**9 g sub-micro servo for model aircraft**

**Who and why**
- Makers of ready-built foam aircraft fit four or more per model.
- Each servo turns an arm that moves a control surface through a pushrod, and holds it where the receiver commands.
- Volume: 200,000 a year.

**Performance at 6 V**
- 0.147 N m stalled, 0.05 N m running.
- 60° in 0.10 s (600°/s), unloaded.
- 3 W at most when stalled. A jammed surface must not burn the servo out.
- At least 45° each way on ordinary 1.0 to 2.0 ms pulses, neutral at 1.5 ms.
- At least 160° in all on longer and shorter pulses.

**Fit in the aircraft**
- Pocket 24.7 x 11.9 mm, with a slot in one short end for the lead.
- Two 2 mm mounting screws, 29 mm apart.
- No more than 18 mm below the mounting face, and 19 mm above it with the arm on.
- Mass 9 g, without lead and plug.

**Connections**
- The output takes the trade's 20-tooth, 4.8 mm arms. The user can change the arm with a screwdriver.
- The arm takes 0.8 mm pushrod wire, at a choice of radii from 7 to 14 mm.
- Receiver supply 4.8 to 6 V, up to 350 mm away.
- Universal three-way servo plug: 2.54 mm pitch, 0.64 mm square pins.

**Environment**
- Outdoor flying, including damp air. No rain or immersion.

The designer's answer:

The pushrod sets the loads. I want the outermost hole a little beyond the 14 mm asked, at 15.5 mm. There, 0.147 N m stalled is 0.147 / 0.0155 = 9.5 N, and the running torque gives 3.2 N. The innermost hole, at 5.5 mm, raises the stall force to 27 N. The pocket sets everything else. With 0.15 mm of clearance each side the body is 24.4 x 11.6 mm, so a gear wheel can hardly exceed 10 mm.

**Two hundred to one in a 10 mm room**

Mass and the 3 W limit point to a small brushed motor: 8 x 10 x 12 mm, 21,000 rpm free, 1.15 mN m stalled. Its 12 ohm winding draws 6 / 12 = 0.5 A, which is the 3 W. It stands upright. Laid down end to end with the position sensor, it would need 12 mm of can, 1.4 of bosses, 1.5 of pinion and 8.4 of sensor. That is 23.3 mm, and the case is 22.2 inside. It would also need a crown gear.

The speed asks for about 21,000 / 100 = 210 to 1. Three stages would need nearly 6 to 1 each. An 8-tooth pinion then drives a 47-tooth wheel, and within 9.65 mm that means module 0.2, even at the output. That wheel's teeth would carry 0.147 / 0.0047 = 31 N at stall. On a 3.6 mm face at module 0.2, with a form factor of about 0.3, the root stress is over 140 MPa. Damp glass-filled nylon gives about 110.

So I use four stages, coarser toward the output: 9:47 at module 0.2, 10:38 at 0.25, 9:30 at 0.3 and 8:25 at 0.35. The ratio is 207. The last wheel carries 0.147 / 0.00438 = 34 N and drops to about 71 MPa. With an estimated 62% efficiency the output gets 1.15 mN m x 206.7 x 0.62 = 0.147 N m.

A stronger 0.8 A winding is tempting, but in the same room for copper its 4.8 W gives only 1.15 x √(4.8 / 3) = 1.45 mN m. At full drive that would still bring the last wheel to about 90 MPa and its pinion to about 126, and break the power limit. Brass gears would carry it, but they weigh some six times as much as nylon ones and would add about 4 g.

The first gear sees about 32 MPa and stays plain PA6, which yields at about 45 when damp. Second, third and output gears are PA6-GF30. All are moulded in wire-eroded tooth inserts, because at this volume cutting each gear makes no sense. The fast stages have 0.06 mm of backlash for nylon's swelling, the last has 0.04.

**Two shafts for four wheels**

The wheels overlap on two shafts 6.0 mm apart. First and third gears run on a hardened 1.0 mm pin, held 2.65 mm deep in the deck and in a blind socket in the top case. The second gear runs on the sensor's 1.2 mm shaft, under the output gear.

The output gear has a 5.0 mm journal in a 5.08 mm bore about 2 mm long. Its lower end is steadied by the sensor shaft. Tooth force and a pushrod in the outermost hole can put about 32 N on that shaft, 4.3 mm above its thick part: 32 x 4.3 / 0.17 mm³ is about 800 MPa. With the pushrod in the innermost hole it is about 48 N and 1,200 MPa. It has to be hardened steel, and its flat is kept to the top 1.6 mm, away from the worst bending.

A push on the horn must not reach the sensor. It passes from the output gear's hub to the second gear, and from there to a curved rib on the deck. The sensor shaft floats 0.25 mm each way, more than the gears can move.

**The sensor follows the horn**

A potentiometer geared off another shaft would add tooth play between horn and reading. I put it directly on the output axis, below the deck. Its flat crushes two small ribs in the output gear's bore by 0.09 mm, so there is no play between them. The 220° track covers 180° of powered travel. A lug on the output wheel meets the top case 5° beyond each end, on about 1.45 mm². At stall torque that is 36 N, or 25 MPa.

The board lies flat beside the motor's lower end, soldered straight to the sensor's legs. It carries a microcontroller, a 1.8 A bridge and a 3.3 V regulator. At 10 µs a degree, 1.0 to 2.0 ms gives 50° each way. After 2 s of stall the drive is cut to a third, and 3 W falls to about 0.33 W. There is no brake, so the powered loop and the train's friction hold the surface.

**A case that closes over it**

The case has three mouldings. The middle one holds motor, pin and sensor, so one piece sets the centres at the foot of every shaft. The cover closes the bottom, and the top carries bearing, stops and mounting tabs. A two-part case split at the tabs would shut the motor and sensor in from below, where they have to enter and be soldered.

Beside the motor and wheels the walls come down to about 0.65 mm, apart from 0.5 mm round the third gear's pinion, a 0.4 mm rim on the cover, the 0.4 mm skirt that enters it and webs of about 0.3 mm at the screws. Our moulder fills 0.6 in nylon, but ABS only from 0.9, so all three are PA6. The thinner spots are under that limit. Before release they must be thickened to 0.6, or the moulder must work out their filling and prove it in a trial. The shoulder slopes down over the motor, where the pinion ends at 17.1 mm and only the tips of two case screws reach higher, to 19.0.

Four 1 x 18 screws from below clamp the stack and bite about 3 mm into the top case. The three 1.2 mm cores leave through a 0.95 mm high notch at the lower seam, which grips them. I buy the motor, brass pinion, potentiometer, pin, screws, lead, plug housing and contacts.

The horn is moulded PA6 on the 20-tooth spline, with a 2 x 5 screw. Its arm is raised so that its underside passes 1.5 mm over the cap of the gear pin. Six 1.0 mm holes run from 5.5 to 15.5 mm.

**Order of assembly**

1. Press the pinion on the motor. Put motor and potentiometer into the middle case from below.
2. Press in the pin, then stack first, second and third gears.
3. Back the sensor shaft with an anvil and press on the output gear. The board must wait, because it would block the anvil.
4. Fit and solder the board with its lead. Grease the teeth and lower the top case.
5. Lay the lead in its notch, fit the cover and drive the screws.
6. Stick on the label, power the servo at neutral, and fit horn and screw.

For service, the horn comes off with one screw and the case opens with four.

**Against the brief**

- Pocket and screws: met. Body 24.4 x 11.6 in 24.7 x 11.9, lead out at a short end, tab holes 2.6 for 2 mm screws at 29.0.
- Depth and height: met, 15.5 of the 18 mm below the mounting face and 16.4 of the 19 above it, to the top of the horn screw.
- Mass: estimated 8.9 g without lead and plug. To be weighed.
- Stall torque: 0.147 N m by calculation, with no margin, and just short at 0.144 if the 3 W is kept. It hangs on the 62%, so to be tested.
- Running torque: about a third of stall, so within the motor's reach. Heating in long running is to be tested.
- Speed: just missed by estimate, to be measured. 21,000 / 207 is 609°/s before any drag in the train, and 1.5% is too little for four greased stages. At the running load I expect about 400°/s, or 0.15 s per 60°.
- Stalled power: not met together with the stall torque, to be measured. The motor takes 3 W at a full 6 V and the board's 10 mA adds 0.06 W, which is just over the limit. At full drive only the losses in lead and bridge can bring it under, and they cost torque: 3 W leaves the motor (3 - 0.06) / 6 = 0.49 A, and the output 0.147 x 0.49 / 0.5 = 0.144 N m. Reversing draws an estimated 0.9 A for a moment.
- Jammed surface: the drive is cut back; heating to be tested.
- Travel: met, 50° each way on ordinary pulses for the 45° asked, 180° in all for the 160°, and neutral at 1.5 ms.
- Arm and pushrod: met. Holes at 7.5 to 13.5 mm lie within the range, with one more beyond each end.
- Supply, plug and reach: met, with a 400 mm lead for the 350 mm, a 2.54 mm pitch plug for 0.64 mm pins, and 1.5 V between a 4.8 V supply and the 3.3 V rail.
- Damp air: allowed for in backlash and strength. Nothing is sealed, so to be tested.
- Volume: moulding suits 200,000 a year, but for the case that isn't shown until its thin spots are settled.

Some weak spots stay open. The pinions' rims round their bores are thinner than their teeth are high, which takes the last pinion to an estimated 100 MPa at stall. With no clutch, a hard knock on the surface can strip it. The buyer must say whether it may; if not, the horn needs a slipping clutch. A stall with the pushrod in the innermost hole leaves the sensor shaft little in reserve, so that is to be tested too, once its fatigue is worked out. If it falls short, the 5.5 mm hole must go, which the brief doesn't need. I estimate 2.6° of free play at the horn, to be measured; the brief gives no limit, so I have to ask the buyer for one. The gears' gate stubs stand 0.1 mm proud, and clear the wheel below by only 0.05 mm with the end play at its worst, so the gear drawings must limit their height.

**A faster winding, held back at stall**

The motor must get a faster winding and the train a higher ratio, worked out together so that speed is left over for the train's drag. The controller then has to ease the drive as the horn slows, so that a stall gives 0.147 N m within the 3 W. A faster winding alone won't do: in the same room for copper, 1.15 mN m still costs the motor 3 W, and the board's 0.06 W comes on top. I first have to measure the train's drag. From that follow the winding and the new tooth numbers, whose contact and root stresses must be worked out again, since the wheels can't outgrow their 10 mm.

The model that follows still has the present motor and ratio. Release waits for this change, and for the case's thin spots to be settled.

design.py (build123d, millimetres) builds the pieces and their assembly, and ends with product, the parts list, where each made piece names the folder of its shop programs. Its other words: bodies: what moves as one, the first standing still; joins: how the copies of a body hold; joints: a tree, each at 0 in the pose drawn; stops: copies that meet at the end of a range; couples: gears, screws, belts and cables; cables: drawn only; order: each copy with the way it comes from, and how far; show: about six seconds of the product at work; yearly: how many are made in a year; spec: the ratings, loads, sizes and flows of such a product; drives: what moves each axis; tools: tool points with their payload; tolerances: datums, sizes and fits that matter, by piece. Part 1 of 2:

FILE: design.py
"""9 g sub-micro RC servo: three-piece case, four-stage nylon train, brushed motor, potentiometer and control board."""
import math
from collections import namedtuple

from build123d import *


UP = (Align.CENTER, Align.CENTER, Align.MIN)

# Case. Such cases are usually ABS, but the 10 mm motor and the wheels leave walls of 0.6, which this shop fills only in nylon (ABS from 0.9)
LENGTH, WIDTH, CORNER_R = 24.4, 11.6, 0.6
WALL, ROOF_T = 0.9, 0.6
DRAFT = 0.6
EDGE_R, FINE_R = 0.25, 0.15
FOOT, FOOT_H = 2.7, 0.3
COVER_SHORT = 0.4  # the cover ends this far short of the lead end
LOW_SEAM, TOP_SEAM = 5.0, 15.5
SHOULDER_Z, SHOULDER_X, DECK_Z = 19.9, -6.0, 22.4
TOWER_D, BOSS_D, TOWER_Z = 12.2, 5.2, 26.2
RING_D, RING_NECK, RING_Z = 9.6, 3.2, 26.8
CAP_D, CAP_Z = 2.7, 28.1
TAB_SPAN, TAB_WIDTH, TAB_T = 33.2, 11.3, 1.0
TAB_HOLE, TAB_PITCH = 2.6, 29.0
LABEL_L, LABEL_W, LABEL_T, LABEL_R = 5.9, 10.2, 0.1, 0.6

# Gear train, from the motor on
# way: from the pinion to its wheel, degrees from +x. shift: the pinion's, in modules; the wheel's fills the centre distance. pinion_d, wheel_d: over the tips.
# Contact ratios are 1.3 to 1.4, and stay over 1 with the centres 0.1 open. The fast stages have more backlash, for the nylon's swelling.
Stage = namedtuple("Stage", "module pinion wheel centres way shift pinion_d wheel_d backlash")
STAGES = [
    Stage(0.2, 9, 47, 5.6, 0, 0.5, 2.38, 9.65, 0.06),
    Stage(0.25, 10, 38, 6.0, 0, 0.45, 3.2, 9.8, 0.06),
    Stage(0.3, 9, 30, 6.0, 180, 0.7, 3.63, 9.58, 0.05),
    Stage(0.35, 8, 25, 6.0, 0, 0.6, 3.8, 9.65, 0.04),
]
PRESSURE_ANGLE, TIP_CLEAR = 20, 0.06
ROOT_ROUND = 0.25  # the root arc's least depth, in modules
RATIOS = [stage.wheel / stage.pinion for stage in STAGES]

# Axes
OUTPUT_X = 4.9
PIN_X = OUTPUT_X - STAGES[3].centres
MOTOR_X = PIN_X - STAGES[0].centres
HORN_ANGLE = 155
TRAVEL, OVERTRAVEL = 90, 5  # each side of neutral

# Inside of the case
ROOM_L, ROOM_W, ROOM_X = LENGTH - COVER_SHORT - 2 * WALL, WIDTH - 2 * WALL, -COVER_SHORT / 2
GEAR_ROOM_D, PINION_ROOM_D = 10.3, 4.2
FIT, SEAT = 0.04, 0.02  # at lips, and in the seats that set the shaft centres; the nylon gives if they close
LEAD_IN = 0.3
INSIDE_R = 0.3
LIP_H, LIP_W, LIP_GAP = 0.9, 0.8, 13.2
SKIRT_H, SKIRT_W, SKIRT_CLEAR = 0.6, 0.4, 0.1
RIB_PITCH = 2.8
PIN_SPARE = 0.3  # over the end of the gear pin
LEDGE_W, LEDGE_Y, LEDGE_X, LEDGE_GAP = 0.7, 4.0, 9.9, 0.2  # three ledges back the board
BACKING_D, BACKING_GAP = 2.4, 0.1  # a pad in the cover keeps the motor in its seat
SCREW_D, SCREW_L, SCREW_THREAD, SCREW_HEAD_D, SCREW_HEAD_H, SCREW_SEAT = 1.0, 18, 6, 1.8, 0.8, 1.0
SCREW_INSET, SCREW_CLEAR, SCREW_PILOT, SCREW_BORE = 1.35, 1.2, 0.8, 2.0
POST_D, PILOT_SPARE = 2.7, 0.6
SCREWS = [(ROOM_X + i * ((LENGTH - COVER_SHORT) / 2 - SCREW_INSET), j * (WIDTH / 2 - SCREW_INSET)) for i in (-1, 1) for j in (-1, 1)]
UNDER_DECK = TOP_SEAM - WALL
PIN_D, PIN_L, PIN_Z, PIN_BOSS_D = 1.0, 14, 13.0, 2.8
PRESS = 0.01  # on the diameter, steel in nylon: light, since what is pressed is also shut in, and keyed by a flat if it turns
RUN = 0.04  # on the diameter, nylon on ground steel

# Heights of the gears: underside, top of the wheel, top of the pinion
FIRST_Z = (15.7, 16.5, 18.3)
SECOND_Z = (16.9, 17.9, 20.55)
THIRD_Z = (18.35, 20.2, 24.3)
END_PLAY, STACK_PLAY = 0.05, 0.15  # under each turning piece, and over the last one on a shaft
OUTPUT_Z, OUTPUT_FACE = SECOND_Z[2] + END_PLAY, 3.6
THRUST_H, JOURNAL_D, JOURNAL_PLAY = 0.1, 5.0, 0.08
HUB_D, CORING_D, WEB = 3.4, 5.4, 1.3  # the output wheel is cored from below, round the hub
# Each gear's gate lies in a dimple in its underside. The stub clears the wheel below over all the end play; the first gear's runs in a groove
DIMPLE_D, DIMPLE_H = 1.4, 0.25
FIRST_GATE, SECOND_GATE, THIRD_GATE, OUTPUT_GATE = 2.4, 1.6, 2.4, -3.2  # along x
GROOVE_R, GROOVE_H = FIRST_GATE + DIMPLE_D / 2, 0.15
# A push on the horn goes through the second gear, outside its dimple, into a curved rib on the deck, past the potentiometer
THRUST_RIB_IN, THRUST_RIB_OUT, THRUST_RIB_ARC = SECOND_GATE + DIMPLE_D / 2, 3.0, 230
# A bush hangs from the tower's roof; the output gear's lug runs in a track round it, and meets the track's flat ends
BUSH_D, BUSH_Z = 6.3, THIRD_Z[2] + STACK_PLAY
LUG_IN, LUG_CLEAR, LUG_ARC = 3.3, 0.2, 4 * 360 / STAGES[3].wheel
# The sensor shaft's flat crushes two ribs in the output gear's bore, so that the sensor follows the horn without play
KEY_RIB_R, KEY_RIB_PITCH, KEY_CRUSH, KEY_RELIEF = 0.12, 0.7, 0.09, 0.07
SPLINE_TEETH, SPLINE_D, SPLINE_ROOT, SPLINE_L, SPLINE_PRESS = 20, 4.8, 4.3, 2.7, 0.02  # 20-tooth micro servo spline
PINION_Z, PINION_L, PINION_BORE = 15.6, 1.5, 0.98  # stock brass pinion for a 1 mm shaft

# Horn
HORN_Z, HORN_H, HORN_HUB_D = 27.2, 4.0, 6.9
ARM_REACH, ARM_T, ARM_ROOT_W, ARM_TIP_W, ARM_BLEND = 16.8, 1.6, 4.8, 3.2, 1.5
ARM_HOLES, ARM_HOLE_D, ARM_HOLE_PITCH, ARM_HOLE_OUT = 6, 1.0, 2.0, 15.5
RECESS_D, RECESS_H = 3.5, 0.5
HORN_HEAD_D, HORN_HEAD_H = 3.2, 1.2
HORN_SCREW_D, HORN_SCREW_L, HORN_PILOT, HORN_CLEAR = 2.0, 5, 1.7, 2.2
HORN_SEAT = HORN_Z + HORN_H - RECESS_H

# Motor, size M10: 8 x 10 x 12 with a plain 1 mm shaft
MOTOR_D, MOTOR_FLATS, MOTOR_L, CAN_T, END_CAP_L = 10.0, 8.0, 12.0, 0.35, 1.0
MOTOR_BOSS_D, FRONT_BOSS_H, REAR_BOSS_H = 3.0, 0.6, 0.8
MOTOR_SHAFT_D, BUSH_PLAY = 1.0, 0.02
ARMATURE_D, ARMATURE_L, ARMATURE_TOP, AIR_GAP = 6.6, 5.9, -2.0, 0.2
POLE_W, SHOE_T, COIL_FROM, COIL_L, COIL_T, MAGNET_ARC = 1.1, 0.5, 0.9, 1.5, 0.75, 96
COMMUTATOR_D, BRUSH_T = 1.8, 0.15
TAG_Y, TAG_W, TAG_L = 3.1, 0.7, 1.0
MOTOR_END = UNDER_DECK - MOTOR_L

# Potentiometer
POT_D, POT_FLATS, POT_H, POT_BUSH_D = 8.4, 6.2, 4.0, 3.5
POT_JOURNAL_D, POT_SHAFT_D, POT_SHOULDER, POT_TOP = 2.0, 1.2, 16.5, 24.0
POT_FLAT, POT_FLAT_L = 0.95, 1.6  # the flat lies deep in the output gear; the shaft is round where it is bent most
POT_FLOAT = 0.25  # each way, on the wiper's springs: more than the output gear can move
EAR_Y, EAR_T, EAR_W, BARB, BARB_H, BARB_Z = 4.1, 0.55, 1.6, 0.35, 0.9, WALL + 0.1
LEG_X, LEG_PITCH, LEG_W, LEG_T, LEG_TOP_W, LEG_TIP = 2.0, 2.0, 0.5, 0.3, 1.2, 1.5
WIPER_D, WIPER_H, WIPER_Z = 4.8, 1.5, -3.0

# Control board, beside the motor
BOARD_T, BOARD_W, BOARD_FROM, BOARD_TO, BOARD_TOP = 0.8, 9.2, -2.5, 10.4, 4.1
BOARD_NOTCH_D, LEG_HOLE = 3.4, 0.8
WIRE_PADS_X, WIRE_PAD_Y, WIRE_D = (-1.3, 0.2), 3.5, 0.6
LEAD_PAD_X, LEAD_PAD_PITCH = 8.9, 1.5

# Control: pulse widths in microseconds, the longer one anticlockwise from above; the sensor's track in degrees
PULSE_NEUTRAL, PULSE_PER_DEGREE, DEAD_BAND, FULL_DRIVE_ERROR, POT_TRACK = 1500, 10, 5, 100, 220
SIGNAL_LOST_MS, STALL_MS = 100, 2000

# Lead and universal plug: 2.54 pitch for 0.64 square pins
CORE_D, LEAD_PINCH = 1.2, 0.25
LEAD_Z = BOARD_TOP + CORE_D / 2
PLUG_L, PLUG_W, PLUG_T, PLUG_PITCH, PLUG_PIN = 14.0, 7.9, 2.7, 2.54, 0.64
PLUG_NOSE, PLUG_WINDOW, PLUG_LATCH, PLUG_TAIL, PLUG_STEP = 4.0, 1.7, 2.0, 5.0, 0.2
PLUG_CHAMFER, LATCH_W = 0.4, 1.2
CHANNEL_W, CHANNEL_H, PLUG_FRONT, PIN_ENTRY, LATCH_BARB = 1.9, 1.7, 0.7, 0.9, 0.45
CONTACT_BOX, CONTACT_T, CONTACT_L = 1.5, 0.2, 10.5
PLUG_AT, PLUG_TURN = (48.5, -2, 9), (-20, -31, -7)
LEAD_WAY = [
    ((16.3, -0.6, 4.5), (2, 9, 0)), ((23.1, -3.2, 4.8), (2, 9, 1)), ((29.6, -4.9, 6.2), (1, 9, 2)), ((36.5, -6.3, 7.2), (0, 9, 0)),
    ((44.6, -7.6, 6.6), (-1, 8, -5)), ((51.3, -7.5, 6.2), (-2, 4, -7)), ((55.9, -4.5, 7), (-3, 1, -8)), ((57, 1.1, 8.3), (0, 0, -9)),
    ((54, 6.6, 8.7), (2, 4, -8)), ((49.6, 10, 8.1), (4, 7, -3)), ((43.8, 11.8, 6.5), (2, 7, 5)), ((37.2, 12.1, 5.4), (-1, 3, 8)),
    ((32.5, 9.3, 4.6), (-1, 1, 9)), ((30.7, 3.2, 4.2), (0, 1, 9)), ((33, -3, 4.7), (1, 1, 9)), ((39.5, -6.3, 4), (0, 1, 9)),
    ((47.3, -4.4, 3.2), (0, 0, 9)), ((51.2, 0.3, 3.8), (0, 0, 9)), ((50.2, 6.8, 4.3), (1, 2, 9)), ((45.3, 12.5, 4.6), (0, 2, 9)),
    ((38.3, 14.6, 4.4), (0, 1, 9)), ((31.8, 11.4, 3.4), (0, 0, 9)), ((28.9, 3.7, 3.4), (0, 0, 9)), ((31.3, -3.5, 3.9), (0, 0, 9)),
    ((38.5, -7.5, 3.5), (0, 1, 9)), ((46.9, -6.2, 2.8), (0, 0, 9)), ((52.4, -1, 3.7), (0, 0, 9)), ((52.2, 6.4, 4.6), (0, 0, 9)),
    ((46.4, 13.8, 4.9), (0, 0, 9)), ((37.7, 16.3, 4.5), (0, 0, 9)), ((30.6, 12.7, 3.3), (1, 0, 9)), ((27.3, 4.4, 3.4), (2, 2, 9)),
    ((29.6, -4.1, 3.6), (1, 3, 8)), ((36.2, -9.3, 2.7), (0, 3, 8)), ((45, -10.4, 1.8), (-1, 2, 9)), ((53.3, -6.3, 2.3), (0, 1, 9)),
    ((57.8, 1, 3.4), (0, 0, 9)), ((57.3, 10.7, 4.4), (0, 0, 9)), ((52.3, 19.5, 5.3), (0, 0, 9)), ((44.3, 23.2, 4.9), (0, 0, 9)),
    ((35.5, 21.1, 3.3), (1, 0, 9)), ((28.4, 14.7, 2.2), (1, -1, 9)), ((25.4, 6.4, 1.7), (-4, -4, 7)), ((27.7, 0.3, 0.9), (2, -9, 0)),
    ((31.5, -2, 1.4), (5, -8, 0)), ((35.3, -1.9, 4.1), (5, -7, 1)), ((36.1, -1.1, 8.5), (5, -7, 0)), ((33.2, -1.3, 12.6), (7, -5, 0)),
    ((27, -4.8, 13.3), (8, -5, 0)), ((23.2, -7.5, 9.6), (7, -6, 1)), ((24.4, -8.4, 3.6), (7, -6, -1)), ((30.3, -6.7, 0.8), (7, -5, -1)),
    ((36.1, -4.5, 1.4), (7, -6, 1)), ((41.1, -3, 4.4), (5, -7, 2)), ((44, -2.5, 6.3), (3, -7, 4)),
]


def lean(height):
    """How far a drafted wall leans over that height."""
    return height * math.tan(math.radians(DRAFT))


def polar(radius, degrees):
    return radius * math.cos(math.radians(degrees)), radius * math.sin(math.radians(degrees))


def top_edges(part):
    return part.edges().group_by(Axis.Z)[-1]


def drafted_round(d, height, at, grow=-1):
    """A round boss or room that stands at a point and narrows upward (or widens, with grow=1)."""
    return Solid.make_cone(d / 2, d / 2 + grow * lean(height), height, Plane(at))


def drafted_block(length, width, radius, x, z, height):
    """A block that is widest at z and runs up, or down for a negative height."""
    with BuildPart() as block:
        with BuildSketch(Plane.XY.offset(z)):
            with Locations((x, 0)):
                RectangleRounded(length, width, radius)
        extrude(amount=abs(height), dir=(0, 0, math.copysign(1, height)), taper=DRAFT)
    return block.part


def lead_in(d, x, y, z, way, size=LEAD_IN):
    """The cone that opens the mouth of a hole at z; way is 1 for a hole that runs up from there."""
    return Solid.make_cone(d / 2 + size * 0.6, d / 2, size, Plane((x, y, z), z_dir=(0, 0, way)))


def involute(angle):
    return math.tan(angle) - angle


def gear_outline(stage, pinion):
    """Involute teeth. A pinion has a tooth toward its wheel, and the wheel a gap toward the pinion."""
    alpha, all_teeth = math.radians(PRESSURE_ANGLE), stage.pinion + stage.wheel
    working = math.acos(stage.module * all_teeth / 2 * math.cos(alpha) / stage.centres)
    both_shifts = (involute(working) - involute(alpha)) * all_teeth / (2 * math.tan(alpha))
    if pinion:
        teeth, shift, tip, mate_tip = stage.pinion, stage.shift, stage.pinion_d / 2, stage.wheel_d / 2
    else:
        teeth, shift, tip, mate_tip = stage.wheel, both_shifts - stage.shift, stage.wheel_d / 2, stage.pinion_d / 2
    base, root, pitch = stage.module * teeth / 2 * math.cos(alpha), stage.centres - mate_tip - TIP_CLEAR, 360 / teeth
    # The backlash comes off the wheel, which leaves the pinion's teeth their full tips
    thickness = math.pi / 2 + 2 * shift * math.tan(alpha) - (0 if pinion else stage.backlash / stage.module)

    def half_angle(radius):
        return math.degrees(thickness / teeth + involute(alpha) - involute(math.acos(min(base / radius, 1))))

    # Under its base circle a pinion's flank runs radially to the root's arc
    start = max(base, root + ROOT_ROUND * stage.module)
    foot, foot_angle = root + ROOT_ROUND * stage.module if pinion else start, half_angle(start)
    flank = [(r, half_angle(r)) for r in (start + (tip - start) * f for f in (0, 0.15, 0.4, 0.7, 1))]
    with BuildSketch() as outline:
        with BuildLine():
            for k in range(teeth):
                middle = stage.way + k * pitch + (0 if pinion else 180 + pitch / 2)
                rising, falling = [polar(r, middle - a) for r, a in flank], [polar(r, middle + a) for r, a in flank]
                Spline(rising)
                ThreePointArc(rising[-1], polar(tip, middle), falling[-1])
                Spline(falling[::-1])
                if start > foot:
                    Line(rising[0], polar(foot, middle - foot_angle))
                    Line(falling[0], polar(foot, middle + foot_angle))
                ThreePointArc(polar(foot, middle + foot_angle), polar(root, middle + pitch / 2), polar(foot, middle + pitch - foot_angle))
        make_face()
    return outline.sketch


def sector(inner, outer, arc):
    """Part of a ring, even about +x."""
    with BuildSketch() as outline:
        with BuildLine():
            far = CenterArc((0, 0), outer, -arc / 2, arc)
            near = CenterArc((0, 0), inner, -arc / 2, arc)
            Line(near @ 0, far @ 0)
            Line(near @ 1, far @ 1)
        make_face()
    return outline.sketch


def spline_outline(play=0.0):
    pitch = 360 / SPLINE_TEETH
    tooth = ((SPLINE_ROOT, -0.4), (SPLINE_D, -0.14), (SPLINE_D, 0.14), (SPLINE_ROOT, 0.4))
    with BuildSketch() as outline:
        Polygon(*[polar((d + play) / 2, (k + f) * pitch) for k in range(SPLINE_TEETH) for d, f in tooth], align=None)
    return outline.sketch


def flatted(d, flats):
    """A circle with two flats, on +x and -x."""
    with BuildSketch() as outline:
        Circle(d / 2)
        Rectangle(flats, d + 1, mode=Mode.INTERSECT)
    return outline.sketch


def shaft_section(d, flat, less=0.0):
    """A shaft's end with one flat, on +x, or the bore that grips it."""
    with BuildSketch() as outline:
        Circle((d - less) / 2)
        with Locations((flat - d / 2 - less / 2, 0)):
            Rectangle(d, d, align=(Align.MIN, Align.CENTER), mode=Mode.SUBTRACT)
    return outline.sketch


def skirt_outline(play):
    """The outside of the skirt at the lower seam, which stops short of the screw posts."""
    short = 2 * POST_D - WALL - 2 * play
    reach = 2 * (SKIRT_W + play)
    with BuildSketch() as outline:
        with Locations((ROOM_X, 0)):
            Rectangle(ROOM_L + reach, ROOM_W - short + 2 * SKIRT_W)
            Rectangle(ROOM_L - short, ROOM_W + reach)
    return outline.sketch


def room_outline(inset):
    """The inside of the case at a seam, between the four screw posts."""
    with BuildSketch() as outline:
        with Locations((ROOM_X, 0)):
            Rectangle(ROOM_L - 2 * inset, ROOM_W - 2 * inset)
        with Locations(*SCREWS):
            Circle(POST_D / 2 + inset, mode=Mode.SUBTRACT)
    return outline.sketch


def case_room(z, height):
    """The room behind a seam at z, running up or down, less the screw posts."""
    way = math.copysign(1, height)
    with BuildPart() as room:
        add(drafted_block(ROOM_L, ROOM_W, 2 * INSIDE_R, ROOM_X, z, height))
        fillet(room.edges().group_by(Axis.Z)[-1 if height > 0 else 0], INSIDE_R)
        for x, y in SCREWS:
            add(Solid.make_cone(POST_D / 2, POST_D / 2 + lean(abs(height)), abs(height), Plane((x, y, z), z_dir=(0, 0, way))), mode=Mode.SUBTRACT)
    return room.part


def round_room(d, height, at):
    """The room for a gear, rounded at its roof."""
    with BuildPart() as room:
        add(drafted_round(d, height, at))
        fillet(top_edges(room), FINE_R)
    return room.part


def coring(depth):
    """A ring-shaped recess in a wheel's underside."""
    with BuildPart() as recess:
        with BuildSketch():
            Circle(CORING_D / 2)
            Circle(HUB_D / 2, mode=Mode.SUBTRACT)
        extrude(amount=depth)
        fillet(top_edges(recess), INSIDE_R)
    return recess.part


def gate_dimple(x):
    return Solid.make_cone(DIMPLE_D / 2, DIMPLE_D / 2 - DIMPLE_H / 5, DIMPLE_H, Plane((x, 0, 0)))


def lead_notch():
    """The slot at the lower seam that grips the ribbon."""
    with BuildPart() as notch:
        with Locations((LENGTH / 2 - WALL, 0, LEAD_Z)):
            Box(3 * WALL, 3 * CORE_D + 2 * FIT, CORE_D - LEAD_PINCH)
    return notch.part


SLOPE = math.degrees(math.atan2(DECK_Z - SHOULDER_Z, SHOULDER_X + LENGTH / 2))
SHOULDER = Plane(((SHOULDER_X - LENGTH / 2) / 2, 0, (SHOULDER_Z + DECK_Z) / 2)).rotated((0, -SLOPE, 0))


def above_shoulder(depth):
    """All that lies outside the sloped shoulder, from a depth under its face."""
    return Solid.make_box(LENGTH, LENGTH, LENGTH, SHOULDER.offset(-depth)).translate(-(SHOULDER.x_dir + SHOULDER.y_dir) * LENGTH / 2)


def make_top_case():
    roof = TOWER_Z - ROOF_T
    with BuildPart() as tower:
        add(drafted_round(TOWER_D, TOWER_Z - DECK_Z + WALL, (OUTPUT_X, 0, DECK_Z - WALL)))
        add(drafted_block(LENGTH, WIDTH, CORNER_R, 0, TOP_SEAM, TOWER_Z - TOP_SEAM), mode=Mode.INTERSECT)
        with BuildSketch(Plane(((OUTPUT_X + PIN_X) / 2, 0, DECK_Z - WALL))):
            SlotCenterToCenter(OUTPUT_X - PIN_X, BOSS_D)
        extrude(amount=TOWER_Z - DECK_Z + WALL, taper=DRAFT)
        fillet(top_edges(tower), EDGE_R)
    with BuildPart() as ring:
        with BuildSketch(Plane.XY.offset(TOWER_Z)):
            with Locations((OUTPUT_X, 0)):
                Circle(RING_D / 2)
            with Locations(((OUTPUT_X + PIN_X) / 2, 0)):
                SlotCenterToCenter(OUTPUT_X - PIN_X, RING_NECK)
        extrude(amount=RING_Z - TOWER_Z)
        fillet(top_edges(ring), FINE_R)
    with BuildPart() as tabs:
        with BuildSketch(Plane.XY.offset(TOP_SEAM)):
            RectangleRounded(TAB_SPAN, TAB_WIDTH, EDGE_R)
        extrude(amount=TAB_T)
        fillet(top_edges(tabs), FINE_R)
        with Locations((0, 0, TOP_SEAM + TAB_T)):
            with GridLocations(TAB_PITCH, 0, 2, 1):
                Hole(TAB_HOLE / 2)
        # Blends at the tabs' roots
        root_x, root_z = LENGTH / 2 - lean(TAB_T + EDGE_R), TOP_SEAM + TAB_T
        with BuildSketch(Plane.XZ):
            with Locations((0, root_z)):
                Rectangle(2 * (root_x + EDGE_R), EDGE_R, align=(Align.CENTER, Align.MIN))
            with Locations(*[(side * (root_x + EDGE_R), root_z + EDGE_R) for side in (-1, 1)]):
                Circle(EDGE_R, mode=Mode.SUBTRACT)
        extrude(amount=WIDTH / 2 - CORNER_R, both=True)
    with BuildPart() as track:
        with BuildSketch(Plane((OUTPUT_X, 0, BUSH_Z))):
            add(sector(BUSH_D / 2, GEAR_ROOM_D / 2 - lean(BUSH_Z - TOP_SEAM), 2 * (TRAVEL + OVERTRAVEL) + LUG_ARC))
        extrude(amount=roof - BUSH_Z)
        fillet(top_edges(track), FINE_R)
    with BuildPart() as room:
        add(case_room(TOP_SEAM, DECK_Z - WALL - TOP_SEAM))
        add(drafted_round(GEAR_ROOM_D, DECK_Z - WALL - TOP_SEAM, (PIN_X, 0, TOP_SEAM)))
        add(above_shoulder(WALL), mode=Mode.SUBTRACT)
        add(drafted_round(GEAR_ROOM_D, BUSH_Z - TOP_SEAM, (OUTPUT_X, 0, TOP_SEAM)))
        add(round_room(PINION_ROOM_D, BUSH_Z - DECK_Z + WALL, (PIN_X, 0, DECK_Z - WALL)))
        add(track.part)
    with BuildPart() as case:
        add(drafted_block(LENGTH, WIDTH, CORNER_R, 0, TOP_SEAM, DECK_Z - TOP_SEAM))
        add(above_shoulder(0), mode=Mode.SUBTRACT)
        fillet([edge for edge in case.edges() if edge.center().Z > SHOULDER_Z - EDGE_R], EDGE_R)
        add(tower.part)
        add(ring.part)
        with Locations((PIN_X, 0, RING_Z)):
            Cylinder(CAP_D / 2, CAP_Z - RING_Z, align=UP)
        fillet(top_edges(case), FINE_R)
        add(tabs.part)
        add(room.part, mode=Mode.SUBTRACT)
        # Output bearing, socket of the gear pin and screw pilots
        with Locations((OUTPUT_X, 0, BUSH_Z)):
            Cylinder((JOURNAL_D + JOURNAL_PLAY) / 2, RING_Z - BUSH_Z, align=UP, mode=Mode.SUBTRACT)
        add(lead_in(JOURNAL_D + JOURNAL_PLAY, OUTPUT_X, 0, BUSH_Z, 1), mode=Mode.SUBTRACT)
        with Locations((PIN_X, 0, BUSH_Z)):
            Cylinder((PIN_D + SEAT) / 2, PIN_Z + PIN_L + PIN_SPARE - BUSH_Z, align=UP, mode=Mode.SUBTRACT)
        add(lead_in(PIN_D + SEAT, PIN_X, 0, BUSH_Z, 1), mode=Mode.SUBTRACT)
        for x, y in SCREWS:
            pilot_top = DECK_Z - WALL if x > SHOULDER_X else SCREW_SEAT + SCREW_L + PILOT_SPARE
            with Locations((x, y, TOP_SEAM)):
                Cylinder(SCREW_PILOT / 2, pilot_top - TOP_SEAM, align=UP, mode=Mode.SUBTRACT)
            add(lead_in(SCREW_PILOT, x, y, TOP_SEAM, 1), mode=Mode.SUBTRACT)
    return case.part


def make_middle_case():
    depth = UNDER_DECK - LOW_SEAM
    pocket_d = MOTOR_D + 2 * (FIT + lean(depth))
    pocket_flats = MOTOR_FLATS + 2 * (FIT + lean(depth))
    with BuildPart() as pocket:
        with BuildSketch(Plane((MOTOR_X, 0, LOW_SEAM))):
            add(flatted(pocket_d, pocket_flats))
        extrude(amount=depth, taper=DRAFT)
    with BuildPart() as room:
        add(case_room(LOW_SEAM, depth))
        # The wall between motor and potentiometer, two ribs behind the motor, and the boss of the gear pin
        add(drafted_block(WALL + 2 * lean(depth), WIDTH, FINE_R, MOTOR_X + (pocket_flats + WALL) / 2 - FIT, UNDER_DECK, -depth), mode=Mode.SUBTRACT)
        rib = drafted_block(2 * WALL, WALL, FINE_R, MOTOR_X - (MOTOR_FLATS + WALL) / 2, UNDER_DECK, -depth)
        with GridLocations(0, RIB_PITCH, 1, 2):
            add(rib, mode=Mode.SUBTRACT)
        with Locations((PIN_X, 0, PIN_Z - WALL)):
            Cylinder(PIN_BOSS_D / 2, UNDER_DECK - PIN_Z + WALL, align=UP, mode=Mode.SUBTRACT)
        add(pocket.part)
    with BuildPart() as lips:
        with BuildSketch(Plane.XY.offset(TOP_SEAM)):
            add(room_outline(FIT))
        extrude(amount=LIP_H)
        chamfer(top_edges(lips), LEAD_IN, LEAD_IN * 0.6)
        with BuildSketch(Plane.XY.offset(TOP_SEAM)):
            add(room_outline(FIT + LIP_W))
            Rectangle(LIP_GAP, WIDTH)
        extrude(amount=LIP_H, mode=Mode.SUBTRACT)
    with BuildPart() as case:
        add(drafted_block(LENGTH, WIDTH, CORNER_R, 0, LOW_SEAM, TOP_SEAM - LOW_SEAM))
        add(room.part, mode=Mode.SUBTRACT)
        add(lips.part)
        # Skirt that enters the cover's rebate, open at the motor and the posts
        with BuildSketch(Plane.XY.offset(LOW_SEAM)):
            add(skirt_outline(0))
            with Locations((ROOM_X, 0)):
                Rectangle(ROOM_L, ROOM_W, mode=Mode.SUBTRACT)
            with Locations((MOTOR_X - WALL, 0)):
                Rectangle(MOTOR_FLATS - WALL, WIDTH, mode=Mode.SUBTRACT)
        extrude(amount=-SKIRT_H)
        add(lead_notch(), mode=Mode.SUBTRACT)
        # Thrust rib of the second gear, open toward the first wheel
        with BuildSketch(Plane((OUTPUT_X, 0, TOP_SEAM))):
            add(sector(THRUST_RIB_IN, THRUST_RIB_OUT, THRUST_RIB_ARC))
        extrude(amount=SECOND_Z[0] - END_PLAY - TOP_SEAM)
        # Groove for the stub of the first gear's gate
        with BuildSketch(Plane((PIN_X, 0, TOP_SEAM))):
            Circle(GROOVE_R)
            Circle(PIN_BOSS_D / 2, mode=Mode.SUBTRACT)
        extrude(amount=-GROOVE_H, mode=Mode.SUBTRACT)
        # Thrust boss of the first gear; seats of pin, motor and potentiometer; windows for its ears
        with Locations((PIN_X, 0, TOP_SEAM)):
            Cylinder(PIN_BOSS_D / 2, FIRST_Z[0] - END_PLAY - TOP_SEAM, align=UP)
        with Locations((PIN_X, 0, PIN_Z)):
            Cylinder((PIN_D - PRESS) / 2, FIRST_Z[0] - PIN_Z, align=UP, mode=Mode.SUBTRACT)
        add(lead_in(PIN_D - PRESS, PIN_X, 0, FIRST_Z[0] - END_PLAY, -1), mode=Mode.SUBTRACT)
        for x, d in ((MOTOR_X, MOTOR_BOSS_D + SEAT), (OUTPUT_X, POT_BUSH_D + SEAT)):
            with Locations((x, 0, UNDER_DECK)):
                Cylinder(d / 2, WALL, align=UP, mode=Mode.SUBTRACT)
            add(lead_in(d, x, 0, UNDER_DECK, 1, EDGE_R), mode=Mode.SUBTRACT)
        window = EAR_T + BARB + 4 * FIT
        with Locations(*[(OUTPUT_X, side * (EAR_Y + FIT - window / 2), UNDER_DECK) for side in (-1, 1)]):
            Box(EAR_W + 2 * FIT, window, WALL, align=UP, mode=Mode.SUBTRACT)
        # Screw holes, cored from both ends
        half = (TOP_SEAM - LOW_SEAM) / 2
        for x, y in SCREWS:
            add(drafted_round(SCREW_CLEAR + 2 * lean(half), half, (x, y, LOW_SEAM)), mode=Mode.SUBTRACT)
            add(drafted_round(SCREW_CLEAR, half, (x, y, LOW_SEAM + half), 1), mode=Mode.SUBTRACT)
    return case.part


def make_bottom_cover():
    length, floor = LENGTH - COVER_SHORT, FOOT_H + WALL
    with BuildPart() as cover:
        add(drafted_block(length, WIDTH, CORNER_R, ROOM_X, LOW_SEAM, -LOW_SEAM))
        fillet(cover.edges().group_by(Axis.Z)[0], FINE_R)
        # The underside is relieved between four corner feet
        with BuildSketch():
            with Locations((ROOM_X, 0)):
                Rectangle(length + 1, WIDTH + 1)
                with GridLocations(length, WIDTH, 2, 2):
                    RectangleRounded(2 * FOOT, 2 * FOOT, SCREW_BORE / 2, mode=Mode.SUBTRACT)
        extrude(amount=FOOT_H, mode=Mode.SUBTRACT)
        add(case_room(LOW_SEAM, floor - LOW_SEAM), mode=Mode.SUBTRACT)
        # Ledges under the board, and the pad under the motor
        with BuildSketch(Plane.XY.offset(floor)):
            with Locations((LEG_X, 0)):
                Rectangle(LEDGE_W, ROOM_W + WALL)
                Rectangle(WALL, 2 * LEDGE_Y, mode=Mode.SUBTRACT)
            with Locations((LEDGE_X, 0)):
                Rectangle(ROOM_X + (ROOM_L + WALL) / 2 - LEDGE_X, LEDGE_W, align=(Align.MIN, Align.CENTER))
        extrude(amount=BOARD_TOP - BOARD_T - LEDGE_GAP - floor)
        with Locations((MOTOR_X, 0, floor)):
            Cylinder(BACKING_D / 2, MOTOR_END - REAR_BOSS_H - BACKING_GAP - floor, align=UP)
        # Rebate for the middle case's skirt, and room for the motor's end
        with BuildSketch(Plane.XY.offset(LOW_SEAM)):
            add(skirt_outline(SKIRT_CLEAR))
        extrude(amount=-SKIRT_H - SKIRT_CLEAR, mode=Mode.SUBTRACT)
        with BuildSketch(Plane((MOTOR_X, 0, LOW_SEAM))):
            add(flatted(MOTOR_D + LEAD_IN, MOTOR_FLATS + LEAD_IN))
        extrude(amount=MOTOR_END - LEAD_IN - LOW_SEAM, mode=Mode.SUBTRACT)
        add(lead_notch(), mode=Mode.SUBTRACT)
        with Locations(*[Location((x, y, 0), (180, 0, 0)) for x, y in SCREWS]):
            CounterBoreHole(SCREW_CLEAR / 2, SCREW_BORE / 2, SCREW_SEAT, LOW_SEAM)
    return cover.part


def make_label():
    with BuildPart() as label:
        with BuildSketch():
            RectangleRounded(LABEL_L, LABEL_W, LABEL_R)
        extrude(amount=LABEL_T)
    return label.part


def compound_gear(stage, heights, shaft_d, gate_x):
    """The wheel of one stage with the pinion of the next on top of it, running free on a steel shaft."""
    under, wheel_top, top = heights
    with BuildPart() as gear:
        extrude(gear_outline(STAGES[stage], False), amount=wheel_top - under, dir=(0, 0, 1))
        extrude(gear_outline(STAGES[stage + 1], True), amount=top - under, dir=(0, 0, 1))
        Cylinder((shaft_d + RUN) / 2, top - under, align=UP, mode=Mode.SUBTRACT)
        add(lead_in(shaft_d + RUN, 0, 0, 0, 1), mode=Mode.SUBTRACT)
        add(gate_dimple(gate_x), mode=Mode.SUBTRACT)
    return gear.part


def make_first_gear():
    return compound_gear(0, FIRST_Z, PIN_D, FIRST_GATE)


def make_second_gear():
    return compound_gear(1, SECOND_Z, POT_SHAFT_D, SECOND_GATE)


def make_third_gear():
    return compound_gear(2, THIRD_Z, PIN_D, THIRD_GATE)


def make_output_gear():
    spline_z, top = (HORN_Z + RING_Z) / 2 - OUTPUT_Z, HORN_Z + SPLINE_L - OUTPUT_Z
    with BuildPart() as spline:
        extrude(spline_outline().moved(Location((0, 0, spline_z), (0, 0, HORN_ANGLE))), amount=top - spline_z, dir=(0, 0, 1))
        with Locations((0, 0, spline_z)):
            Cone(SPLINE_ROOT / 2 - FIT + (top - spline_z) * 0.6, SPLINE_ROOT / 2 - FIT, top - spline_z, align=UP, mode=Mode.INTERSECT)
    with BuildPart() as gear:
        extrude(gear_outline(STAGES[3], False), amount=OUTPUT_FACE, dir=(0, 0, 1))
        # The stop lug stands on the side that never comes into mesh
        extrude(sector(LUG_IN, STAGES[3].wheel_d / 2, LUG_ARC), amount=TOWER_Z - ROOF_T - LUG_CLEAR - OUTPUT_Z, dir=(0, 0, 1))
        Cylinder(LUG_IN, OUTPUT_FACE + THRUST_H, align=UP)
        Cylinder(JOURNAL_D / 2, spline_z, align=UP)
        add(spline.part)
        add(coring(OUTPUT_FACE - WEB), mode=Mode.SUBTRACT)
        add(gate_dimple(OUTPUT_GATE), mode=Mode.SUBTRACT)
        # The bore slips over the sensor shaft's round part and its ribs grip the flatted end, on which its floor seats; the horn screw's pilot
        grip_z = POT_TOP - POT_FLAT_L + 2 * END_PLAY - OUTPUT_Z
        Cylinder((POT_SHAFT_D + PRESS) / 2, grip_z, align=UP, mode=Mode.SUBTRACT)
        with BuildSketch(Plane.XY.offset(grip_z)):
            add(shaft_section(POT_SHAFT_D, POT_FLAT + KEY_RELIEF, PRESS))
            with Locations((POT_FLAT - POT_SHAFT_D / 2 - KEY_CRUSH + KEY_RIB_R, 0)):
                with GridLocations(0, KEY_RIB_PITCH, 1, 2):
                    Circle(KEY_RIB_R, mode=Mode.SUBTRACT)
        extrude(amount=POT_TOP - OUTPUT_Z - grip_z, mode=Mode.SUBTRACT)
        add(lead_in(POT_SHAFT_D + PRESS, 0, 0, 0, 1), mode=Mode.SUBTRACT)
        with Locations((0, 0, top)):
            Hole(HORN_PILOT / 2, HORN_Z + SPLINE_L - HORN_SEAT + HORN_SCREW_L + PILOT_SPARE)
        add(lead_in(HORN_PILOT, 0, 0, top, -1), mode=Mode.SUBTRACT)
    return gear.part


def make_motor_pinion():
    with BuildPart() as pinion:
        extrude(gear_outline(STAGES[0], True), amount=PINION_L, dir=(0, 0, 1))
        Cylinder(PINION_BORE / 2, PINION_L, align=UP, mode=Mode.SUBTRACT)
        add(lead_in(PINION_BORE, 0, 0, 0, 1, FINE_R), mode=Mode.SUBTRACT)
    return pinion.part


def make_horn():
    under_arm = HORN_H - ARM_T
    tip = ARM_REACH - ARM_TIP_W / 2
    with BuildPart() as horn:
        with BuildSketch(Plane.XY.offset(under_arm)) as plan:
            Polygon((0, -ARM_ROOT_W / 2), (tip, -ARM_TIP_W / 2), (tip, ARM_TIP_W / 2), (0, ARM_ROOT_W / 2), align=None)
            with Locations((tip, 0)):
                Circle(ARM_TIP_W / 2)
            Circle(HORN_HUB_D / 2)
            fillet([v for v in plan.vertices() if 1 < v.X < HORN_HUB_D / 2 and abs(v.Y) > 1], ARM_BLEND)
        extrude(amount=ARM_T)
        fillet(top_edges(horn), EDGE_R)
        add(Solid.make_cone(HORN_HUB_D / 2 - lean(under_arm), HORN_HUB_D / 2, under_arm))
        extrude(spline_outline(-SPLINE_PRESS), amount=SPLINE_L, dir=(0, 0, 1), mode=Mode.SUBTRACT)
        add(Solid.make_cone(SPLINE_D / 2 + 0.1, SPLINE_ROOT / 2 - 0.1, LEAD_IN * 1.5), mode=Mode.SUBTRACT)
        with Locations((0, 0, HORN_H)):
            CounterBoreHole(HORN_CLEAR / 2, RECESS_D / 2, RECESS_H)
        with Locations(*[(ARM_HOLE_OUT - k * ARM_HOLE_PITCH, 0, HORN_H) for k in range(ARM_HOLES)]):
            Hole(ARM_HOLE_D / 2)
    return horn.part


def pan_screw(d, length, head_d, head_h):
    """A cross-recessed pan-head screw for plastics."""
    with BuildPart() as screw:
        with BuildSketch(Plane.XZ):
            with BuildLine():
                Polyline((head_d / 2, head_h * 0.4), (head_d / 2, 0), (d / 2, 0), (d / 2, d * 0.4 - length), (d * 0.3, -length), (0, -length), (0, head_h), (head_d * 0.2, head_h))
                TangentArc((head_d * 0.2, head_h), (head_d / 2, head_h * 0.4), tangent=(1, 0))
            make_face()
        revolve(axis=Axis.Z)
        with BuildPart(mode=Mode.SUBTRACT):
            with Locations((0, 0, head_h * 0.15)):
                for turn in (0, 90):
                    Box(head_d, head_d * 0.15, head_h, rotation=(0, 0, turn), align=UP)
                Cone(head_d * 0.1, head_d * 0.36, head_h, align=UP, mode=Mode.INTERSECT)
    return screw.part


def make_case_screw():
    return pan_screw(SCREW_D, SCREW_L, SCREW_HEAD_D, SCREW_HEAD_H)


def make_horn_screw():
    return pan_screw(HORN_SCREW_D, HORN_SCREW_L, HORN_HEAD_D, HORN_HEAD_H)


def make_gear_pin():
    with BuildPart() as pin:
        Cylinder(PIN_D / 2, PIN_L, align=UP)
        chamfer(pin.edges().filter_by(GeomType.CIRCLE), PIN_D / 10)
    return pin.part


def make_motor_can():
    """Drawn steel can with the front bush; its front face is z = 0."""
    with BuildPart() as can:
        extrude(flatted(MOTOR_D, MOTOR_FLATS), amount=END_CAP_L - MOTOR_L)
        fillet(top_edges(can), CAN_T)
        extrude(flatted(MOTOR_D - 2 * CAN_T, MOTOR_FLATS - 2 * CAN_T).moved(Location((0, 0, -CAN_T))), amount=-MOTOR_L, mode=Mode.SUBTRACT)
        with Locations((0, 0, -2 * CAN_T)):
            Cylinder(MOTOR_BOSS_D / 2, FRONT_BOSS_H + 2 * CAN_T, align=UP)
        Hole((MOTOR_SHAFT_D + BUSH_PLAY) / 2)
    return can.part


def make_motor_magnet():
    with BuildPart() as magnet:
        with BuildSketch(Plane.XY.offset(ARMATURE_TOP + COIL_T)):
            Circle(MOTOR_D / 2 - CAN_T)
            Circle(ARMATURE_D / 2 + AIR_GAP, mode=Mode.SUBTRACT)
            Polygon((0, 0), polar(MOTOR_D, 90 - MAGNET_ARC / 2), polar(MOTOR_D, 90 + MAGNET_ARC / 2), align=None, mode=Mode.INTERSECT)
        extrude(amount=-ARMATURE_L - 2 * COIL_T)
    return magnet.part


def make_motor_end_cap():
    with BuildPart() as cap:
        with BuildSketch(Plane.XY.offset(-MOTOR_L)):
            add(flatted(MOTOR_D, MOTOR_FLATS))
        extrude(amount=END_CAP_L)
        with BuildSketch(Plane.XY.offset(END_CAP_L - MOTOR_L)):
            add(flatted(MOTOR_D - 2 * CAN_T, MOTOR_FLATS - 2 * CAN_T))
            add(flatted(MOTOR_D - 4 * CAN_T, MOTOR_FLATS - 4 * CAN_T), mode=Mode.SUBTRACT)
        extrude(amount=END_CAP_L)
        with Locations((0, 0, -MOTOR_L - REAR_BOSS_H)):
            Cylinder(MOTOR_BOSS_D / 2, REAR_BOSS_H, align=UP)
        with Locations((0, 0, -MOTOR_L - REAR_BOSS_H + CAN_T)):
            Cylinder((MOTOR_SHAFT_D + BUSH_PLAY) / 2, MOTOR_L, align=UP, mode=Mode.SUBTRACT)
        with Locations((0, TAG_Y, -MOTOR_L), (0, -TAG_Y, -MOTOR_L)):
            Box(BRUSH_T, TAG_W, END_CAP_L, align=UP, mode=Mode.SUBTRACT)
    return cap.part


def make_motor_brush():
    """A solder tag and the leaf that lies on the commutator."""
    leaf_z = END_CAP_L - MOTOR_L + 0.3
    with BuildPart() as brush:
        with Locations((0, TAG_Y, -MOTOR_L - TAG_L)):
            Box(BRUSH_T, TAG_W, MOTOR_L + TAG_L + leaf_z + TAG_W, align=UP)
        way = [(0, TAG_Y - TAG_W / 2), (COMMUTATOR_D / 2 + BRUSH_T / 2, COMMUTATOR_D / 2), (COMMUTATOR_D / 2 + BRUSH_T / 2, -0.5)]
        with BuildSketch(Plane.XY.offset(leaf_z)):
            Polygon(*[(x - BRUSH_T / 2, y) for x, y in way], *[(x + BRUSH_T / 2, y) for x, y in way[::-1]], align=None)
        extrude(amount=TAG_W, dir=(0, 0, 1))
    return brush.part


def make_motor_rotor():
    """Shaft, three wound poles and commutator."""
    under = ARMATURE_TOP - ARMATURE_L
    shaft_end = -MOTOR_L - REAR_BOSS_H + CAN_T + END_PLAY
    commutator_z = END_CAP_L - MOTOR_L + END_PLAY
    with BuildPart() as rotor:
        with BuildSketch(Plane.XY.offset(under)):
            Circle(ARMATURE_D / 2)
            Circle(ARMATURE_D / 2 - SHOE_T, mode=Mode.SUBTRACT)
            with PolarLocations(ARMATURE_D / 2, 3, 60):
                Rectangle(4 * SHOE_T, POLE_W, mode=Mode.SUBTRACT)
            with PolarLocations(0, 3):
                Rectangle((ARMATURE_D - SHOE_T) / 2, POLE_W, align=(Align.MIN, Align.CENTER))
        extrude(amount=ARMATURE_L)
        for turn in (0, 120, 240):
            with BuildSketch(Plane.YZ.rotated((0, 0, turn)).offset(COIL_FROM)):
                with Locations((0, under + ARMATURE_L / 2)):
                    RectangleRounded(POLE_W + 2 * COIL_T, ARMATURE_L + 2 * COIL_T, COIL_T)
            extrude(amount=COIL_L)
        with Locations((0, 0, shaft_end)):
            Cylinder(MOTOR_SHAFT_D / 2, PINION_Z + PINION_L - UNDER_DECK - shaft_end, align=UP)
        chamfer(top_edges(rotor), END_PLAY)
        with Locations((0, 0, commutator_z)):
            Cylinder(COMMUTATOR_D / 2, -commutator_z - 2 * CAN_T - END_PLAY, align=UP)
    return rotor.part


def make_pot_body():
    """Housing with its bush and two clip ears; it seats on z = 0."""
    inner = EAR_Y - EAR_T
    with BuildPart() as body:
        extrude(flatted(POT_D, POT_FLATS).rotate(Axis.Z, 90), amount=-POT_H)
        Cylinder(POT_BUSH_D / 2, WALL, align=UP)
        chamfer(top_edges(body), EDGE_R)
        with BuildSketch(Plane.YZ) as ears:
            Polygon((0, -POT_H), (EAR_Y, -POT_H), (EAR_Y, BARB_Z), (EAR_Y + BARB, BARB_Z), (EAR_Y + BARB, BARB_Z + FINE_R), (EAR_Y - FINE_R, BARB_Z + BARB_H),
                    (inner, BARB_Z + BARB_H), (inner, EAR_T - POT_H), (0, EAR_T - POT_H), align=None)
            mirror(ears.sketch_local, Plane.YZ)
        extrude(amount=EAR_W / 2, both=True)
        Hole((POT_JOURNAL_D + BUSH_PLAY) / 2)
        with Locations((0, 0, WIPER_Z - POT_FLOAT)):
            Cylinder(WIPER_D / 2 + CAN_T, WIPER_H + 2 * POT_FLOAT, align=UP, mode=Mode.SUBTRACT)
    return body.part


def make_pot_leg():
    """A flat leg that hangs from z = 0; its shoulder stands on the board."""
    drop = UNDER_DECK - POT_H - BOARD_TOP
    with BuildPart() as leg:
        with BuildSketch(Plane.YZ):
            Rectangle(LEG_TOP_W, drop, align=(Align.CENTER, Align.MAX))
            Rectangle(LEG_W, drop + LEG_TIP, align=(Align.CENTER, Align.MAX))
        extrude(amount=LEG_T / 2, both=True)
    return leg.part


def make_pot_shaft():
    """Shaft with the wiper's carrier and a flat for the output gear. Its lower end lies open, for the anvil."""
    flat_z = POT_TOP - POT_FLAT_L - UNDER_DECK
    with BuildPart() as shaft:
        with Locations((0, 0, -POT_H)):
            Cylinder(POT_JOURNAL_D / 2, POT_SHOULDER - UNDER_DECK + POT_H, align=UP)
        with Locations((0, 0, WIPER_Z)):
            Cylinder(WIPER_D / 2, WIPER_H, align=UP)
        Cylinder(POT_SHAFT_D / 2, flat_z, align=UP)
        with BuildSketch(Plane.XY.offset(flat_z)):
            add(shaft_section(POT_SHAFT_D, POT_FLAT))
        extrude(amount=POT_FLAT_L)
        chamfer(top_edges(shaft), FINE_R)
    return shaft.part

def board_outline():
    with BuildSketch() as outline:
        with Locations(((BOARD_FROM + BOARD_TO) / 2, 0)):
            Rectangle(BOARD_TO - BOARD_FROM, BOARD_W)
        with Locations(*SCREWS):
            Circle(BOARD_NOTCH_D / 2, mode=Mode.SUBTRACT)
    return outline.sketch


def make_control_board():
    with BuildPart() as board:
        extrude(board_outline(), amount=BOARD_T)
        with Locations((LEG_X, 0)):
            with GridLocations(0, LEG_PITCH, 1, 3):
                Hole(LEG_HOLE / 2)
    return board.part


def make_plug_housing():
    """The cores enter at x = 0; the latches face +z."""
    window_x = PLUG_L - PLUG_NOSE - PLUG_WINDOW
    ways = [(0, k * PLUG_PITCH) for k in (-1, 0, 1)]
    with BuildPart() as plug:
        Box(PLUG_L, PLUG_W, PLUG_T, align=(Align.MIN, Align.CENTER, Align.CENTER))
        chamfer(plug.edges().filter_by(Axis.X).group_by(Axis.Z)[0], PLUG_CHAMFER)
        chamfer(plug.faces().sort_by(Axis.X)[-1].edges(), EDGE_R)
        with Locations((PLUG_TAIL, 0, PLUG_T / 2 - PLUG_STEP)):
            Box(PLUG_L - PLUG_NOSE - PLUG_TAIL, PLUG_W, PLUG_STEP, align=(Align.MIN, Align.CENTER, Align.MIN), mode=Mode.SUBTRACT)
        with Locations(*ways):
            Box(PLUG_L - PLUG_FRONT, CHANNEL_W, CHANNEL_H, align=(Align.MIN, Align.CENTER, Align.CENTER), mode=Mode.SUBTRACT)
            Box(PLUG_L, PIN_ENTRY, PIN_ENTRY, align=(Align.MIN, Align.CENTER, Align.CENTER), mode=Mode.SUBTRACT)
        # Windows, and a latch finger in each
        with BuildSketch():
            with Locations(*[(window_x - PLUG_LATCH, y) for _, y in ways]):
                Rectangle(PLUG_LATCH + PLUG_WINDOW, CHANNEL_W, align=(Align.MIN, Align.CENTER))
                Rectangle(PLUG_LATCH, LATCH_W, align=(Align.MIN, Align.CENTER), mode=Mode.SUBTRACT)
        extrude(amount=PLUG_T, mode=Mode.SUBTRACT)
        for _, y in ways:
            with BuildSketch(Plane.XZ.offset(-y)):
                Polygon((window_x - PLUG_LATCH / 2, CHANNEL_H / 2), (window_x, CHANNEL_H / 2 - LATCH_BARB), (window_x, CHANNEL_H / 2), align=None)
            extrude(amount=LATCH_W / 2, both=True)
    return plug.part


def make_socket_contact():
    """A box for the pin, an open neck under the latch, and the crimp barrel; in the housing's coordinates."""
    front, box_x = PLUG_L - PLUG_FRONT, PLUG_L - PLUG_NOSE - PLUG_WINDOW + END_PLAY
    along = (Align.MIN, Align.CENTER, Align.CENTER)
    with BuildPart() as contact:
        with Locations((front - CONTACT_L, 0, 0)):
            Box(CONTACT_L, CONTACT_BOX, CHANNEL_H, align=along)
            fillet(contact.edges().filter_by(Axis.X), CONTACT_T * 1.5)
            Box(box_x - front + CONTACT_L, CORE_D + FIT, CORE_D + FIT, align=along, mode=Mode.SUBTRACT)
            Box(CONTACT_L, PLUG_PIN, PLUG_PIN, align=along, mode=Mode.SUBTRACT)
        with Locations((box_x - PLUG_LATCH, 0, CHANNEL_H / 2)):
            Box(PLUG_LATCH, CONTACT_BOX, CHANNEL_H, align=along, mode=Mode.SUBTRACT)
        with Locations((box_x, 0, CHANNEL_H / 2)):
            Box(front - box_x, CONTACT_T, CHANNEL_H, align=along, mode=Mode.SUBTRACT)
    return contact.part


def lead_core(side):
    """One core, from its pad to its crimp: side is 1 for brown, 0 for red and -1 for orange."""
    along = Plane(PLUG).x_dir
    crimp_x = PLUG_L - PLUG_FRONT - CONTACT_L + 2
    start = [Vector(x, side * pitch, LEAD_Z) for x, pitch in ((LEAD_PAD_X - 0.7, LEAD_PAD_PITCH), (ROOM_X + ROOM_L / 2, CORE_D), (LENGTH / 2 + 1, CORE_D))]
    end = [Plane(PLUG).from_local_coords((x, -side * PLUG_PITCH, 0)) for x in (-0.5, crimp_x)]
    middle = [Vector(LENGTH / 2 + 1, 0, LEAD_Z), *(Vector(at) for at, _ in LEAD_WAY), PLUG.position]
    way = [(at, Vector(1, 0, 0)) for at in start]
    for before, at, after, (_, across) in zip(middle, middle[1:], middle[2:], LEAD_WAY):
        heading = ((at - before).normalized() + (after - at).normalized()).normalized()
        across = Vector(across) - heading * Vector(across).dot(heading)
        way.append((at + across.normalized() * side * CORE_D, heading))
    way += [(at, along) for at in end]
    return [["case", [round(v, 2) for v in at], [round(v, 3) for v in heading]] for at, heading in way]


def motor_wire(side):
    """From the motor's tag on that side (1 or -1 in y), under its end cap and the board's parts, up to its pad."""
    low, pad_z = MOTOR_END - TAG_L + WIRE_D / 2, BOARD_TOP - BOARD_T - WIRE_D / 2
    way = [((MOTOR_X + BRUSH_T / 2, side * TAG_Y, low), (1, 0, 0))]
    if side > 0:
        way += [((MOTOR_X + TAG_Y, WIRE_PAD_Y, low), (1, 0, 0)), ((WIRE_PADS_X[0], WIRE_PAD_Y, pad_z), (1, 0, 1))]
    else:
        way += [((WIRE_PADS_X[1], 1, low), (0, 1, 0)), ((WIRE_PADS_X[1], WIRE_PAD_Y, pad_z), (0, 1, 1))]
    return [["case", [round(v, 2) for v in at], list(heading)] for at, heading in way]


PLUG = Location(PLUG_AT, PLUG_TURN)
MOTOR = Location((MOTOR_X, 0, UNDER_DECK))
POT = Location((OUTPUT_X, 0, UNDER_DECK))

if __name__ == "__main__":
    case_screw, leg, contact = make_case_screw(), make_pot_leg(), make_socket_contact()
    magnet, brush = make_motor_magnet(), make_motor_brush()
    assembly = Compound(children=[
        Location() * make_middle_case(),  # Middle case-1
        Location() * make_top_case(),  # Top case-1
        Location() * make_bottom_cover(),  # Bottom cover-1
        SHOULDER.location * make_label(),  # Label-1
        *[Location((x, y, SCREW_SEAT), (180, 0, 0)) * case_screw for x, y in SCREWS],  # Case screw
        MOTOR * make_motor_can(),  # Motor can-1
        *[MOTOR * Rot(0, 0, turn) * magnet for turn in (0, 180)],  # Motor magnet
        MOTOR * make_motor_end_cap(),  # Motor end cap-1
        *[MOTOR * Rot(0, 0, turn) * brush for turn in (0, 180)],  # Motor brush
        MOTOR * make_motor_rotor(),  # Motor rotor-1
        Location((MOTOR_X, 0, PINION_Z)) * make_motor_pinion(),  # Motor pinion-1
        POT * make_pot_body(),  # Potentiometer-1
        *[Location((LEG_X, k * LEG_PITCH, UNDER_DECK - POT_H)) * leg for k in (-1, 0, 1)],  # Potentiometer leg
        POT * make_pot_shaft(),  # Potentiometer shaft-1
        Location((0, 0, BOARD_TOP), (180, 0, 0)) * make_control_board(),  # Control board-1
        Location((PIN_X, 0, PIN_Z)) * make_gear_pin(),  # Gear pin-1
        Location((PIN_X, 0, FIRST_Z[0])) * make_first_gear(),  # First gear-1
        Location((OUTPUT_X, 0, SECOND_Z[0])) * make_second_gear(),  # Second gear-1
        Location((PIN_X, 0, THIRD_Z[0])) * make_third_gear(),  # Third gear-1
        Location((OUTPUT_X, 0, OUTPUT_Z)) * make_output_gear(),  # Output gear-1
        Location((OUTPUT_X, 0, HORN_Z), (0, 0, HORN_ANGLE)) * make_horn(),  # Horn-1
        Location((OUTPUT_X, 0, HORN_SEAT), (0, 0, 20)) * make_horn_screw(),  # Horn screw-1
        PLUG * make_plug_housing(),  # Plug housing-1
        *[PLUG * Pos(0, k * PLUG_PITCH, 0) * contact for k in (-1, 0, 1)],  # Socket contact
    ])

MOTOR_NAME = "brushed DC motor M10, 8 x 10 x 12 mm, 1 mm shaft, 6 V, 21000 rpm, 12 Ohm winding, 1.15 mN m and 0.5 A stalled"
POT_NAME = f"servo potentiometer 5 kOhm, {POT_TRACK} degree carbon track, hardened and flatted 1.2 mm shaft"
CASE_SCREWS = [f"Case screw-{k}" for k in (1, 2, 3, 4)]
CONTACTS = [f"Socket contact-{k}" for k in (1, 2, 3)]
LEGS = [f"Potentiometer leg-{k}" for k in (1, 2, 3)]
MOTOR_PARTS = ["Motor can-1", "Motor magnet-1", "Motor magnet-2", "Motor end cap-1", "Motor brush-1", "Motor brush-2", "Motor rotor-1"]
Z = [0, 0, 1]
DOWN = [0, 0, -1]
PUSHROD = list(Vector(*polar(ARM_HOLE_OUT, HORN_ANGLE)) + Vector(OUTPUT_X, 0, HORN_Z + HORN_H - ARM_T / 2))
STALL_NM, RUNNING_NM, SPEED = 0.147, 0.05, 600  # at 6 V, through 207 to 1 at 62%; 0.10 s for 60 degrees

product = {
    "name": "9 g sub-micro RC servo",
    "yearly": 200000,
    "pieces": {
        "Top case": {"folder": "top_case", "material": "PA6", "finish": "black plastic"},
        "Middle case": {"folder": "middle_case", "material": "PA6", "finish": "black plastic"},
        "Bottom cover": {"folder": "bottom_cover", "material": "PA6", "finish": "black plastic"},
        "Label": {"folder": "label", "material": "PET", "finish": "black plastic"},
        "First gear": {"folder": "first_gear", "material": "PA6", "finish": "#f1eee2 plastic"},
        # Stalled, the last two meshes bear about 70 MPa at the root, so their gears are of glass-filled nylon
        "Second gear": {"folder": "second_gear", "material": "PA6-GF30", "finish": "#f1eee2 plastic"},
        "Third gear": {"folder": "third_gear", "material": "PA6-GF30", "finish": "#f1eee2 plastic"},
        "Output gear": {"folder": "output_gear", "material": "PA6-GF30", "finish": "#f1eee2 plastic"},
        "Horn": {"folder": "horn", "material": "PA6", "finish": "#eeeef2 plastic"},
        "Control board": {"folder": "control_board", "material": "FR4", "finish": "green plastic"},
        "Motor pinion": {"bought": "brass motor pinion, module 0.2, 9 teeth, 0.98 bore", "material": "brass", "finish": "brass", "grams": 0.03},
        "Gear pin": {"bought": "hardened and ground gear shaft 1 x 14", "material": "stainless steel 420", "finish": "steel", "grams": 0.09},
        "Case screw": {"bought": "cross pan-head screw for plastics 1 x 18", "material": "steel", "finish": "zinc steel", "grams": 0.12,
                       "threads": [{"male": True, "d": SCREW_D, "pitch": -0.35, "from": [0, 0, SCREW_THREAD - SCREW_L], "to": [0, 0, -SCREW_L]}]},
        "Horn screw": {"bought": "cross pan-head screw for plastics 2 x 5", "material": "steel", "finish": "zinc steel", "grams": 0.17,
                       "threads": [{"male": True, "d": HORN_SCREW_D, "pitch": -0.6, "from": [0, 0, 0], "to": [0, 0, -HORN_SCREW_L]}]},
        "Motor can": {"bought": MOTOR_NAME, "material": "steel", "finish": "zinc steel", "grams": 1.25},
        "Motor magnet": {"bought": MOTOR_NAME, "material": "ferrite", "finish": "dark grey paint", "grams": 0.37},
        "Motor end cap": {"bought": MOTOR_NAME, "material": "PA6", "finish": "black plastic", "grams": 0.15},
        "Motor brush": {"bought": MOTOR_NAME, "material": "phosphor bronze", "finish": "brass"},
        "Motor rotor": {"bought": MOTOR_NAME, "material": "steel", "finish": "copper", "grams": 1.25},
        "Potentiometer": {"bought": POT_NAME, "material": "PBT-GF30", "finish": "#4fae62 plastic", "grams": 0.3},
        "Potentiometer leg": {"bought": POT_NAME, "material": "brass", "finish": "zinc steel"},
        "Potentiometer shaft": {"bought": POT_NAME, "material": "stainless steel 420", "finish": "steel", "grams": 0.3},
        "Plug housing": {"bought": "universal servo plug housing, 3 ways, 2.54 pitch, 3 A", "material": "PA6", "finish": "black plastic", "grams": 0.2},
        "Socket contact": {"bought": "crimp socket contact for 0.64 square pins, 3 A", "material": "phosphor bronze", "finish": "gold", "grams": 0.06},
    },
    "bodies": {
        "case": ["Middle case-1"],
        "output": ["Output gear-1", "Horn-1", "Horn screw-1", "Potentiometer shaft-1"],
        "third gear": ["Third gear-1"],
        "second gear": ["Second gear-1"],
        "first gear": ["First gear-1"],
        "rotor": ["Motor rotor-1", "Motor pinion-1"],
    },
